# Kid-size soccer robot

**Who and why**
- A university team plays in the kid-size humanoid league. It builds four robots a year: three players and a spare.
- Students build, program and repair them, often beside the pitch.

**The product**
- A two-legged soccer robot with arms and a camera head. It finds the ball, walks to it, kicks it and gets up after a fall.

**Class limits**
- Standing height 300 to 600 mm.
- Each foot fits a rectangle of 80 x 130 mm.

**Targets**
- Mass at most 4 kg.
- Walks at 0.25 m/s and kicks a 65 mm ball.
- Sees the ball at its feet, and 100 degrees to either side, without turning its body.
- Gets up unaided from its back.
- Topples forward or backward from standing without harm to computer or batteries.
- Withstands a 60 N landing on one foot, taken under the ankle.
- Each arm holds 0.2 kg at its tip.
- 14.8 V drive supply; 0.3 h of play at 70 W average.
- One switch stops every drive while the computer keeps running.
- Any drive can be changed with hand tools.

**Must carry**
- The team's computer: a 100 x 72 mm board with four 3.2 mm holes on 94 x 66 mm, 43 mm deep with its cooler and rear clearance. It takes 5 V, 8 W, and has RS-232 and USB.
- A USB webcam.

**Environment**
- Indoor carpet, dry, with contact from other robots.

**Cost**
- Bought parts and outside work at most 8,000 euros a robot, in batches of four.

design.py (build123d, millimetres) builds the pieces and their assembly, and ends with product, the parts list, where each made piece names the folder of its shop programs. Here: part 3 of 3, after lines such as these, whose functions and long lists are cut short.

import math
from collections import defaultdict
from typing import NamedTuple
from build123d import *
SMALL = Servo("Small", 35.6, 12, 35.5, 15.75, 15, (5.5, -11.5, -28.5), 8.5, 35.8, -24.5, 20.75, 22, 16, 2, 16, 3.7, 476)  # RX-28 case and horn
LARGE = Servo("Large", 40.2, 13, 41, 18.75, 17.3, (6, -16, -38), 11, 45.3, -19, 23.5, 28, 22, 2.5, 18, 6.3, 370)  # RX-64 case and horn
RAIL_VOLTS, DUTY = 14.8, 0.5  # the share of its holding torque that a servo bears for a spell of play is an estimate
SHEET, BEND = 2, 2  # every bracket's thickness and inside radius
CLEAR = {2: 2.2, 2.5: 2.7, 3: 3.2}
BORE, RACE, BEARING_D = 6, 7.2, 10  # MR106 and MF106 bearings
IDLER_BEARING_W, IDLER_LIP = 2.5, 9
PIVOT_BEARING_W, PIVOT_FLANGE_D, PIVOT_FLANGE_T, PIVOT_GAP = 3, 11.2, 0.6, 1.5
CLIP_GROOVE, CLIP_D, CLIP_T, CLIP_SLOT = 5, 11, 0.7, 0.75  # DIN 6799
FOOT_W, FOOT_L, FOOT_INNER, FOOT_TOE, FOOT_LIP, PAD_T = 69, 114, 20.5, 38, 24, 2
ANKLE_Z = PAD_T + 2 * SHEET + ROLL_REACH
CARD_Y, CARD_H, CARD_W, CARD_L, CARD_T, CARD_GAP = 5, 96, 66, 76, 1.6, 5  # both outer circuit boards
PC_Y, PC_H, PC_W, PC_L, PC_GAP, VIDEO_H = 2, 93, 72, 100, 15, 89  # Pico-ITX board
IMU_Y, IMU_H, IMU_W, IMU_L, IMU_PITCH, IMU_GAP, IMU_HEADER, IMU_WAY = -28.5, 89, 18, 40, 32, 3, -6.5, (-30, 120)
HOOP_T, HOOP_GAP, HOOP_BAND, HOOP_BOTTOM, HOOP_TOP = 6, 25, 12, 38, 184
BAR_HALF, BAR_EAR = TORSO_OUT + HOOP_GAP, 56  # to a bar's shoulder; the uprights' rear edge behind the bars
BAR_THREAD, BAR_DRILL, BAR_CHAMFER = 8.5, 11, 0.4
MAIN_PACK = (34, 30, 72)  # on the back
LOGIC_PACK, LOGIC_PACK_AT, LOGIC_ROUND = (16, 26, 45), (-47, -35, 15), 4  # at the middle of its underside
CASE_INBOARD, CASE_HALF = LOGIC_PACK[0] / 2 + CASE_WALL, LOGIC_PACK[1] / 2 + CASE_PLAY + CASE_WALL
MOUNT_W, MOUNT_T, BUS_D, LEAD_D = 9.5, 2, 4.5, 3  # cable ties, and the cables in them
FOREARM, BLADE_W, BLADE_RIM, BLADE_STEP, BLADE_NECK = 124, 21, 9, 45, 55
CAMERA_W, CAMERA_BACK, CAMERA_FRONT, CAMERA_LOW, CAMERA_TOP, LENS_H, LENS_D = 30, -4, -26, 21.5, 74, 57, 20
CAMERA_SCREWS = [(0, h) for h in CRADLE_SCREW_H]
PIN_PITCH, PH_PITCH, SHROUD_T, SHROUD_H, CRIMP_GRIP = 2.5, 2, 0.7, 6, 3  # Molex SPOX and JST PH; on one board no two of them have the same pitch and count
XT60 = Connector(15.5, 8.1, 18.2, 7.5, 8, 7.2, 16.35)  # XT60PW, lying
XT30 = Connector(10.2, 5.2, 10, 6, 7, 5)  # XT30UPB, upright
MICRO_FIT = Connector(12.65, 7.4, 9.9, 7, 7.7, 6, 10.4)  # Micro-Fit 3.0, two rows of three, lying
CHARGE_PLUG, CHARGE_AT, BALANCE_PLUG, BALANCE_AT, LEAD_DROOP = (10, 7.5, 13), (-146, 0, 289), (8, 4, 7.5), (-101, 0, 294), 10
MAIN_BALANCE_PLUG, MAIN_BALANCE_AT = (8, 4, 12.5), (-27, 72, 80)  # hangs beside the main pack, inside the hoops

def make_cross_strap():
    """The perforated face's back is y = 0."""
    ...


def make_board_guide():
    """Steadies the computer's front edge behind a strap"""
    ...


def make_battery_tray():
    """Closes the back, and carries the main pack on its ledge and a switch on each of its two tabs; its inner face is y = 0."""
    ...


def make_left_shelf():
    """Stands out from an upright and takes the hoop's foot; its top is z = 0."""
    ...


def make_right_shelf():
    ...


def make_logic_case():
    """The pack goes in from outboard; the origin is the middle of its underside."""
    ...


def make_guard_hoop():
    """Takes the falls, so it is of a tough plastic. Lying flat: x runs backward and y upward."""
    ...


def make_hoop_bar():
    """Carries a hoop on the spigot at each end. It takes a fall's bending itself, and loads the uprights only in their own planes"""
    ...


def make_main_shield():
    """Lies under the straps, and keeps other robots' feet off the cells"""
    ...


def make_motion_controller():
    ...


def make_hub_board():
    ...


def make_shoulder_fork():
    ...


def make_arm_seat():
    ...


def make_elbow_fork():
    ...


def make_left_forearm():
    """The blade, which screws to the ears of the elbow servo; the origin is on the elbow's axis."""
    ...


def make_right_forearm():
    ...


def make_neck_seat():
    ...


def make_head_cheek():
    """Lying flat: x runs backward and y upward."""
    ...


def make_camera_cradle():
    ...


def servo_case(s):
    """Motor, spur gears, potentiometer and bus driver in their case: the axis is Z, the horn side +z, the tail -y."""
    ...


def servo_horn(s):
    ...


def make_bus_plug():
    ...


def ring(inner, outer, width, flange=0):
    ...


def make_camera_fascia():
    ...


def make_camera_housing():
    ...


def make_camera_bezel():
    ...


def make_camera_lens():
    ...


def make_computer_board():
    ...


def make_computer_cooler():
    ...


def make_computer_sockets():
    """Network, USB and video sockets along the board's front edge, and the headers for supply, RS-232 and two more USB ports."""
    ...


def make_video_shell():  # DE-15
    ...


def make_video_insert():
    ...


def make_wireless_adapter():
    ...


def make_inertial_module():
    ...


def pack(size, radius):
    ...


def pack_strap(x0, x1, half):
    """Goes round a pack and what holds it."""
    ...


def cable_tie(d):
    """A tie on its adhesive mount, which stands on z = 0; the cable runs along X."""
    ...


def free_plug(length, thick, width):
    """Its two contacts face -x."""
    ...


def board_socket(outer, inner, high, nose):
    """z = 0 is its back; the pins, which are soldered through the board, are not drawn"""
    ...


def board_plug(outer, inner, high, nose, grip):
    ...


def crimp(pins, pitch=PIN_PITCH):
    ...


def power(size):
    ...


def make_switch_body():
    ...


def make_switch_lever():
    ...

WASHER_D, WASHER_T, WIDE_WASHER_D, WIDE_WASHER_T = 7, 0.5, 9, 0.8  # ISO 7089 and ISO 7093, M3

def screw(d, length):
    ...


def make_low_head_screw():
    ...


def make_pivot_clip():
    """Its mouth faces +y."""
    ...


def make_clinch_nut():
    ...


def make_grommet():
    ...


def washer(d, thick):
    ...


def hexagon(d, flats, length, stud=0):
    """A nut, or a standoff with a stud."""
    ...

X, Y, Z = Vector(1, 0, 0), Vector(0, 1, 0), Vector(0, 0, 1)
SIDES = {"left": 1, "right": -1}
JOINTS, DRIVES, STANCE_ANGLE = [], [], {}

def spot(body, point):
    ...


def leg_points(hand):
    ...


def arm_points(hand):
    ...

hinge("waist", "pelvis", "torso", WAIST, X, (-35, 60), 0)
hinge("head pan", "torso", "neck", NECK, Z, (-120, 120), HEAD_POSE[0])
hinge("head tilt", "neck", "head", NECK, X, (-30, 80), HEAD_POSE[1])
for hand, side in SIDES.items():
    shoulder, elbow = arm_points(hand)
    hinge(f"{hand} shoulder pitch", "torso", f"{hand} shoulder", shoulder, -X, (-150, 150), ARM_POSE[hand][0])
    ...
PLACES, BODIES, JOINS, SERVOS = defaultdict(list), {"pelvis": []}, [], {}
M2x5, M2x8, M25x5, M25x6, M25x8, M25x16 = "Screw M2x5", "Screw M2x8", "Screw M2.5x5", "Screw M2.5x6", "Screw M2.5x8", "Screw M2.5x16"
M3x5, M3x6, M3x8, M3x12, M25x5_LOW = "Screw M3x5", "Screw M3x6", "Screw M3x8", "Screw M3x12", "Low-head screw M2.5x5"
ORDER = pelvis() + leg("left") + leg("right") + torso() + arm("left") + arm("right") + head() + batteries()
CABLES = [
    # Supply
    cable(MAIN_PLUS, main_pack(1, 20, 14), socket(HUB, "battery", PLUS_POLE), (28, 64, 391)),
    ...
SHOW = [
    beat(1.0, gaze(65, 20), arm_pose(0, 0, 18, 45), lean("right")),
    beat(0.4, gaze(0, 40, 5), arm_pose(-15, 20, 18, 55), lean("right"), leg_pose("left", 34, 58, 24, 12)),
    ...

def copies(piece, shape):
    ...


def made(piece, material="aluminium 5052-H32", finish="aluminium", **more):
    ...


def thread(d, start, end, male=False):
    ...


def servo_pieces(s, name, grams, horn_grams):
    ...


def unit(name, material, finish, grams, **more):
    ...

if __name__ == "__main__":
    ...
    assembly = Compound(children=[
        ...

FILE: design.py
        *copies("Cross strap", make_cross_strap()),  # Cross strap
        *copies("Board guide", make_board_guide()),  # Board guide
        *copies("Battery tray", make_battery_tray()),  # Battery tray
        *copies("Left shelf", make_left_shelf()),  # Left shelf
        *copies("Right shelf", make_right_shelf()),  # Right shelf
        *copies("Logic case", make_logic_case()),  # Logic case
        *copies("Main shield", make_main_shield()),  # Main shield
        *copies("Guard hoop", make_guard_hoop()),  # Guard hoop
        *copies("Hoop bar", make_hoop_bar()),  # Hoop bar
        *copies("Motion controller", make_motion_controller()),  # Motion controller
        *copies("Hub board", make_hub_board()),  # Hub board
        *copies("Shoulder fork", make_shoulder_fork()),  # Shoulder fork
        *copies("Arm seat", make_arm_seat()),  # Arm seat
        *copies("Elbow fork", make_elbow_fork()),  # Elbow fork
        *copies("Left forearm", make_left_forearm()),  # Left forearm
        *copies("Right forearm", make_right_forearm()),  # Right forearm
        *copies("Neck seat", make_neck_seat()),  # Neck seat
        *copies("Head cheek", make_head_cheek()),  # Head cheek
        *copies("Camera cradle", make_camera_cradle()),  # Camera cradle
        *copies("Small servo", servo_case(SMALL)),  # Small servo
        *copies("Small horn", servo_horn(SMALL)),  # Small horn
        *copies("Large servo", servo_case(LARGE)),  # Large servo
        *copies("Large horn", servo_horn(LARGE)),  # Large horn
        *copies("Bus plug", make_bus_plug()),  # Bus plug
        *copies("Idler bearing inner", ring(BORE, RACE, IDLER_BEARING_W)),  # Idler bearing inner
        *copies("Idler bearing outer", ring(RACE + 0.1, BEARING_D, IDLER_BEARING_W)),  # Idler bearing outer
        *copies("Pivot bearing inner", ring(BORE, RACE, PIVOT_BEARING_W)),  # Pivot bearing inner
        *copies("Pivot bearing outer", ring(RACE + 0.1, BEARING_D, PIVOT_BEARING_W, PIVOT_FLANGE_D)),  # Pivot bearing outer
        *copies("Camera housing", make_camera_housing()),  # Camera housing
        *copies("Camera fascia", make_camera_fascia()),  # Camera fascia
        *copies("Camera bezel", make_camera_bezel()),  # Camera bezel
        *copies("Camera lens", make_camera_lens()),  # Camera lens
        *copies("Computer board", make_computer_board()),  # Computer board
        *copies("Computer cooler", make_computer_cooler()),  # Computer cooler
        *copies("Computer sockets", make_computer_sockets()),  # Computer sockets
        *copies("Video shell", make_video_shell()),  # Video shell
        *copies("Video insert", make_video_insert()),  # Video insert
        *copies("Wireless adapter", make_wireless_adapter()),  # Wireless adapter
        *copies("Inertial module", make_inertial_module()),  # Inertial module
        *copies("Main pack", pack(MAIN_PACK, 3)),  # Main pack
        *copies("Logic pack", pack(LOGIC_PACK, LOGIC_ROUND)),  # Logic pack
        *copies("Main pack strap", pack_strap(-MAIN_PACK[0] / 2, MAIN_PACK[0] / 2, MAIN_PACK[1] / 2 + SHEET)),  # Main pack strap
        *copies("Logic pack strap", pack_strap(-LOGIC_PACK[0] / 2, CASE_INBOARD, CASE_HALF)),  # Logic pack strap
        *copies("Socket XT60", board_socket(*power(XT60))),  # Socket XT60
        *copies("Plug XT60", board_plug(*power(XT60), XT60.grip)),  # Plug XT60
        *copies("Socket XT30", board_socket(*power(XT30))),  # Socket XT30

        *copies("Plug XT30", board_plug(*power(XT30), XT30.grip)),  # Plug XT30
        *copies("Socket Micro-Fit", board_socket(*power(MICRO_FIT))),  # Socket Micro-Fit
        *copies("Plug Micro-Fit", board_plug(*power(MICRO_FIT), MICRO_FIT.grip)),  # Plug Micro-Fit
        *copies("Socket 2-pin", board_socket(*crimp(2))),  # Socket 2-pin
        *copies("Plug 2-pin", board_plug(*crimp(2), CRIMP_GRIP)),  # Plug 2-pin
        *copies("Socket 3-pin", board_socket(*crimp(3))),  # Socket 3-pin
        *copies("Plug 3-pin", board_plug(*crimp(3), CRIMP_GRIP)),  # Plug 3-pin
        *copies("Socket 4-pin", board_socket(*crimp(4))),  # Socket 4-pin
        *copies("Plug 4-pin", board_plug(*crimp(4), CRIMP_GRIP)),  # Plug 4-pin
        *copies("Socket 5-pin", board_socket(*crimp(5))),  # Socket 5-pin
        *copies("Plug 5-pin", board_plug(*crimp(5), CRIMP_GRIP)),  # Plug 5-pin
        *copies("Socket 6-pin", board_socket(*crimp(6))),  # Socket 6-pin
        *copies("Plug 6-pin", board_plug(*crimp(6), CRIMP_GRIP)),  # Plug 6-pin
        *copies("Socket 7-pin", board_socket(*crimp(7))),  # Socket 7-pin
        *copies("Plug 7-pin", board_plug(*crimp(7), CRIMP_GRIP)),  # Plug 7-pin
        *copies("Socket PH 4-pin", board_socket(*crimp(4, PH_PITCH))),  # Socket PH 4-pin
        *copies("Plug PH 3-pin", board_plug(*crimp(3, PH_PITCH), CRIMP_GRIP)),  # Plug PH 3-pin
        *copies("Plug PH 4-pin", board_plug(*crimp(4, PH_PITCH), CRIMP_GRIP)),  # Plug PH 4-pin
        *copies("Plug PH 5-pin", board_plug(*crimp(5, PH_PITCH), CRIMP_GRIP)),  # Plug PH 5-pin
        *copies("Charge plug", free_plug(*CHARGE_PLUG)),  # Charge plug
        *copies("Balance plug", free_plug(*BALANCE_PLUG)),  # Balance plug
        *copies("Main balance plug", free_plug(*MAIN_BALANCE_PLUG)),  # Main balance plug
        *copies("Switch body", make_switch_body()),  # Switch body
        *copies("Switch lever", make_switch_lever()),  # Switch lever
        *copies("Switch nut", hexagon(6, 8, 2)),  # Switch nut
        *copies("Computer post", ring(3, 6, PC_GAP)),  # Computer post
        *copies("Module spacer", ring(CLEAR[2.5], 5, IMU_GAP)),  # Module spacer
        *copies("Board standoff", hexagon(3, 5.5, CARD_GAP, 6)),  # Board standoff
        *copies("Grommet", make_grommet()),  # Grommet
        *copies("Bus tie", cable_tie(BUS_D)),  # Bus tie
        *copies("Lead tie", cable_tie(LEAD_D)),  # Lead tie
        *copies("Nut M2.5", hexagon(2.5, 5, 2)),  # Nut M2.5
        *copies("Nut M3", hexagon(3, 5.5, 2.4)),  # Nut M3
        *copies("Washer M3", washer(WASHER_D, WASHER_T)),  # Washer M3
        *copies("Wide washer M3", washer(WIDE_WASHER_D, WIDE_WASHER_T)),  # Wide washer M3
        *copies("Clinch nut", make_clinch_nut()),  # Clinch nut
        *copies("Pivot clip", make_pivot_clip()),  # Pivot clip
        *copies(M25x5_LOW, make_low_head_screw()),  # Low-head screw M2.5x5
        *copies(M2x5, screw(2, 5)),  # Screw M2x5
        *copies(M2x8, screw(2, 8)),  # Screw M2x8
        *copies(M25x5, screw(2.5, 5)),  # Screw M2.5x5
        *copies(M25x6, screw(2.5, 6)),  # Screw M2.5x6
        *copies(M25x8, screw(2.5, 8)),  # Screw M2.5x8
        *copies(M25x16, screw(2.5, 16)),  # Screw M2.5x16
        *copies(M3x5, screw(3, 5)),  # Screw M3x5
        *copies(M3x6, screw(3, 6)),  # Screw M3x6
        *copies(M3x8, screw(3, 8)),  # Screw M3x8
        *copies(M3x12, screw(3, 12)),  # Screw M3x12
    ])

    BRACKETS = ["Pelvis carrier", "Waist seat", "Waist fork", "Hip fork", "Hip stiffener", "Foot fork", "Shank plate", "Pivot bracket", "Thigh plate", "Thigh web", "Knee fork", "Ankle fork", "Left foot", "Right foot", "Torso floor", "Upright",
                "Shoulder deck", "Cross strap", "Battery tray", "Left shelf", "Right shelf", "Shoulder fork", "Arm seat", "Elbow fork", "Left forearm", "Right forearm", "Neck seat", "Head cheek"]
    WEBCAM, COMPUTER, SWITCH = "USB webcam, 2 megapixels, 5 V 0.2 A", "Pico-ITX computer, 1.6 GHz, 2 GB, 8 GB flash disk, 5 V 8 W", "short-lever power toggle with a flatted M6 bush, single pole, 5 A at 28 V DC"
    IDLER_BEARING, PIVOT_BEARING = "ball bearing MR106, 6 x 10 x 2.5", "flanged ball bearing MF106ZZ, 6 x 10 x 3"

    product = {
        "name": "Kid-size soccer humanoid robot",
        "yearly": 4,
        "pieces": {
            **{name: entry for piece in BRACKETS for name, entry in made(piece).items()},
            **made("Cross block", "aluminium 6061-T6"), **made("Small idler", "aluminium 6061-T6"), **made("Large idler", "aluminium 6061-T6"),
            **made("Pivot pin", "stainless steel 303", "stainless steel"), **made("Sole pad", "rubber", "dark grey rubber"),
            **made("Guard hoop", "ABS", "white plastic"), **made("Board guide", "acrylic", "white plastic"), **made("Camera cradle", "acetal (POM)", "black plastic"),
            **made("Main shield", "ABS", "black plastic"), **made("Logic case", "PA12", "#262626 plastic"),
            **made("Hoop bar", "aluminium 7075-T6", "black paint", threads=[thread(3, (0, 0, z * (BAR_HALF + HOOP_T)), (0, 0, z * (BAR_HALF + HOOP_T - BAR_THREAD))) for z in (-1, 1)]),
            **made("Motion controller", "FR4", "green"), **made("Hub board", "FR4", "green"),
            **servo_pieces(SMALL, "bus servo RX-28, 193:1, 3.7 N m at 16 V, 1.9 A, RS-485", 72, 4),
            **servo_pieces(LARGE, "bus servo RX-64, 200:1, 6.3 N m at 18 V, 2.6 A, RS-485", 125, 7),
            "Bus plug": unit("bus plug, 4 pins at 2.5 mm, keyed, 3 A", "PA6", "#e9e1c4 plastic", 0.4),
            "Idler bearing inner": unit(IDLER_BEARING, "bearing steel", "steel", 0.2), "Idler bearing outer": unit(IDLER_BEARING, "bearing steel", "steel", 0.4),
            "Pivot bearing inner": unit(PIVOT_BEARING, "bearing steel", "steel", 0.25), "Pivot bearing outer": unit(PIVOT_BEARING, "bearing steel", "steel", 0.55),
            "Camera housing": unit(WEBCAM, "ABS", "black plastic", 24, threads=[thread(2.5, (x, CAMERA_BACK, h), (x, CAMERA_BACK - 6, h)) for x, h in CAMERA_SCREWS]),
            "Camera fascia": unit(WEBCAM, "aluminium", "aluminium", 2), "Camera bezel": unit(WEBCAM, "ABS", "chrome", 1), "Camera lens": unit(WEBCAM, "glass", "#101412 plastic", 3),
            "Computer board": unit(COMPUTER, "FR4", "#16301f plastic", 55), "Computer cooler": unit(COMPUTER, "aluminium", "black paint", 55),
            "Computer sockets": unit(COMPUTER, "PBT-GF30", "black plastic", 12), "Video shell": unit(COMPUTER, "steel", "nickel plated", 4), "Video insert": unit(COMPUTER, "PBT-GF30", "#1f4f9a plastic", 1),
            "Wireless adapter": unit("wireless LAN adapter, USB, 5 V 0.2 A", "ABS", "black plastic", 4),
            "Inertial module": unit("inertial module, gyro for one axis in its plane and one across it, three-axis accelerometer, 3.3 V", "FR4", "#c0202c plastic", 3),
            "Main pack": unit("lithium polymer pack 4S, 14.8 V, 1300 mAh, 40 C, with balance lead", "lithium polymer", "black plastic", 140),
            "Logic pack": unit("lithium polymer pack 2S of 802540 cells, 7.4 V, 800 mAh, with a 4 A protection board that reads its own thermistor", "lithium polymer", "#262626 plastic", 40),
            "Main pack strap": unit("hook-and-loop strap 10 x 180", "webbing", "black fabric", 1, flexible=True),
            "Logic pack strap": unit("hook-and-loop strap 10 x 150", "webbing", "black fabric", 0.7, flexible=True),
            "Socket XT60": unit("battery connector XT60PW, right-angle board half, 30 A, 60 A for a spell", "PA6", "yellow plastic", 3.5), "Plug XT60": unit("battery connector XT60, lead half, 30 A, 60 A for a spell", "PA6", "yellow plastic", 3.5),
            "Socket XT30": unit("battery connector XT30, board half, 15 A", "PA6", "yellow plastic", 0.4), "Plug XT30": unit("battery connector XT30, lead half, 15 A", "PA6", "yellow plastic", 1),
            **{f"{half} Micro-Fit": unit(f"Micro-Fit 3.0 {name}, 2 x 3 pins, keyed and latched, 8.5 A a pin", "PA6", "black plastic", 1) for half, name in (("Socket", "right-angle header"), ("Plug", "crimp plug"))},
            "Main balance plug": unit("balance plug, 5 pins at 2.5 mm", "PA6", "white plastic", 0.5),
            "Charge plug": unit("battery plug, T type, 25 A", "PA6", "#d0352c plastic", 2), "Balance plug": unit("balance plug, 3 pins at 2.5 mm", "PA6", "white plastic", 0.3),
            **{f"{half} {pins}-pin": unit(f"{name}, {pins} pins at 2.5 mm, keyed, 3 A", "PA6", "#e9e1c4 plastic", round(grams * pins, 2))
               for half, name, grams in (("Socket", "shrouded pin header", 0.06), ("Plug", "crimp plug", 0.12)) for pins in (2, 3, 4, 5, 6, 7)},
            "Socket PH 4-pin": unit("shrouded pin header JST PH, 4 pins at 2 mm, keyed, 2 A a pin", "PA6", "white plastic", 0.2),
            **{f"Plug PH {pins}-pin": unit(f"crimp plug JST PH, {pins} pins at 2 mm, keyed, 2 A a pin", "PA6", "white plastic", round(0.08 * pins, 2)) for pins in (3, 4, 5)},
            "Switch body": unit(SWITCH, "brass", "nickel plated", 3, threads=[thread(6, (0, 0, 0.5), (0, 0, 9), True)]), "Switch lever": unit(SWITCH, "brass", "chrome", 0.5),
            "Switch nut": unit("panel nut M6 x 0.75, 8 across flats", "brass", "nickel plated", 0.4, threads=[thread(6, (0, 0, 0), (0, 0, 2))]),
            "Computer post": unit("black anodised tapped pillar, M3, 6 x 15", "aluminium", "black paint", 0.9, threads=[thread(3, (0, 0, 0), (0, 0, -PC_GAP))]),
            "Module spacer": unit("nylon distance ring 2.7 x 5 x 3", "PA6", "white plastic", 0.05),
            "Grommet": unit("rubber grommet for a 7 hole in 2 sheet", "rubber", "black rubber", 0.15),
            "Board standoff": unit("brass board pillar with stud, M3, 5 high", "brass", "brass", 1.2, threads=[thread(3, (0, 0, CARD_GAP), (0, 0, 1)), thread(3, (0, 0, 0), (0, 0, -6), True)]),
            **{name: unit(f"cable tie 2.5 wide on an adhesive mount 9.5 square, drawn up to {d}", "PA6", "black plastic", 0.25) for name, d in (("Bus tie", BUS_D), ("Lead tie", LEAD_D))},
            "Nut M2.5": {"bought": "ISO4032 M2.5"}, "Nut M3": {"bought": "ISO4032 M3"}, "Washer M3": {"bought": "ISO7089 M3"}, "Clinch nut": {"bought": "CLINCH M2.5"},
            "Pivot clip": {"bought": f"DIN6799 {CLIP_GROOVE}"}, "Wide washer M3": unit("large or penny washer ISO7093 M3, 9 x 0.8, zinc steel", "mild steel", "zinc steel", 0.35),
            # Every screw that goes into metal is set with a medium thread locker, which is kept off the plastics.
            M25x5_LOW: unit("ultra-low-head socket screw M2.5 x 5, head 5 x 0.6", "stainless steel", "stainless steel", 0.25, threads=[thread(2.5, (0, 0, 0), (0, 0, -5), True)]),
            **{name: {"bought": name.replace("Screw", "ISO7045"), "finish": "stainless steel"} for name in (M2x5, M2x8)},
            **{name: {"bought": name.replace("Screw", "ISO7380"), "finish": "stainless steel"} for name in (M25x5, M25x6, M25x8, M25x16, M3x5, M3x6, M3x8, M3x12)},
        },
        "bodies": BODIES,
        "joins": JOINS,
        "joints": JOINTS,
        "drives": DRIVES,
        "tools": [{"on": f"{hand.title()} forearm-1", "at": spot(f"{hand} forearm", arm_points(hand)[1] + Vector(side * 7, -10, -FOREARM)), "payload_kg": 0.2}
                  for hand, side in SIDES.items()],  # the arms carry nothing in play: the payload is an estimate
        "balances": True,
        "order": ORDER,
        # Servo rail: main pack, 14.8 V, 52 A at most; 2 mm2 leads and XT60 to the hub board, 30 A fuse, and two 1.4 milliohm MOSFETs that the servo switch opens to stop every drive.
        #   Each servo holds its own driver and potentiometer. At 14.8 V a small one stalls at 1.76 A and a large one at 2.14 A: 38 A with all stalled, 19 A at the rated torques, 4 A walking.
        #   Each limb has a trunk (ground and 14.8 V in 0.75 mm2 PTFE wire, 15 A; RS-485 A and B) that runs unbroken from the hub to its last servo; the 3 mm leads to head, waist and ankle roll have 0.35 mm2, 7 A.
        #   At each servo a tail is spliced to the trunk and crimped into one bus plug, so a 3 A plug carries that servo's current alone; the second socket is spare.
        #   Each leg: hip yaw, hip roll, hip pitch, knee, ankle pitch, ankle roll; 10.9 A stalled, 12 A fuse, two 8.5 A pins a pole.
        #   Each arm: shoulder pitch, shoulder roll, elbow; 5.3 A stalled, 6.3 A fuse, one 8.5 A pin a pole. Both arms share one plug.
        #   Head: pan, tilt; 3.5 A stalled, 4 A fuse, two 3 A pins a pole. Waist: 2.1 A stalled, 3 A fuse, one 3 A pin a pole.
        #   The main pack is a hobby pack without electronics. It is taken off and charged on a balancing charger through its XT60 and balance plug;
        #   in play the fuse guards it against a short. At 3.5 V a cell the controller sounds its buzzer and sits the robot down. After 3 s under 3.3 V a cell the hub's own latch,
        #   which needs neither the controller nor the logic pack, opens the MOSFETs and keeps them open until the servo switch is turned off; the pack then gives 0.04 mA.
        # Logic rail: logic pack, 7.4 V, 1.7 A; XT30 to the motion controller, 3 A fuse, logic switch. The pack is charged through its T plug and balance plug.
        #   The controller reads this pack too: at 3.5 V a cell it sounds the buzzer, sits the robot down and has the computer shut down.
        # 5 V rail: the controller's LMR33630, 3 A at most, from 5.4 V in; a two-wire lead, on two 2 A pins a pole, takes 2 A to the computer, whose USB ports pass 0.2 A each to the webcam and the wireless adapter.
        #   Both USB leads are cut to length and crimped into JST PH plugs. The computer's three rear plugs differ in their pin counts, and are reached through the hatch with the main pack off.
        # 3.3 V rail: the controller's AMS1117, 0.2 A; processor, line drivers, and the inertial module, whose five outputs reach the ADC by a seven-wire lead.
        # Data: computer to controller by RS-232; controller to hub by the grey link lead (RS-485 and the servo rail's voltage), whose 5-pin plugs have the middle pin blanked and fit no outlet.
        #   The RS-485 pair is open to the touch at every spare socket, so a TVS array clamps it where it enters the controller.
        "cables": CABLES,
        "show": SHOW,
        "spec": {"grams": 3100, "size": [None, None, 560], "volts": RAIL_VOLTS, "watts": 70, "run_hours": 0.3,  # power and running time are estimates
                 "loads": [{"on": f"{hand.title()} foot-1", "newtons": 60, "way": [0, 0, 1], "at": spot(f"{hand} foot", leg_points(hand)[2] - Z * (ANKLE_Z - PAD_T))} for hand in SIDES]},  # landing on one foot
    }
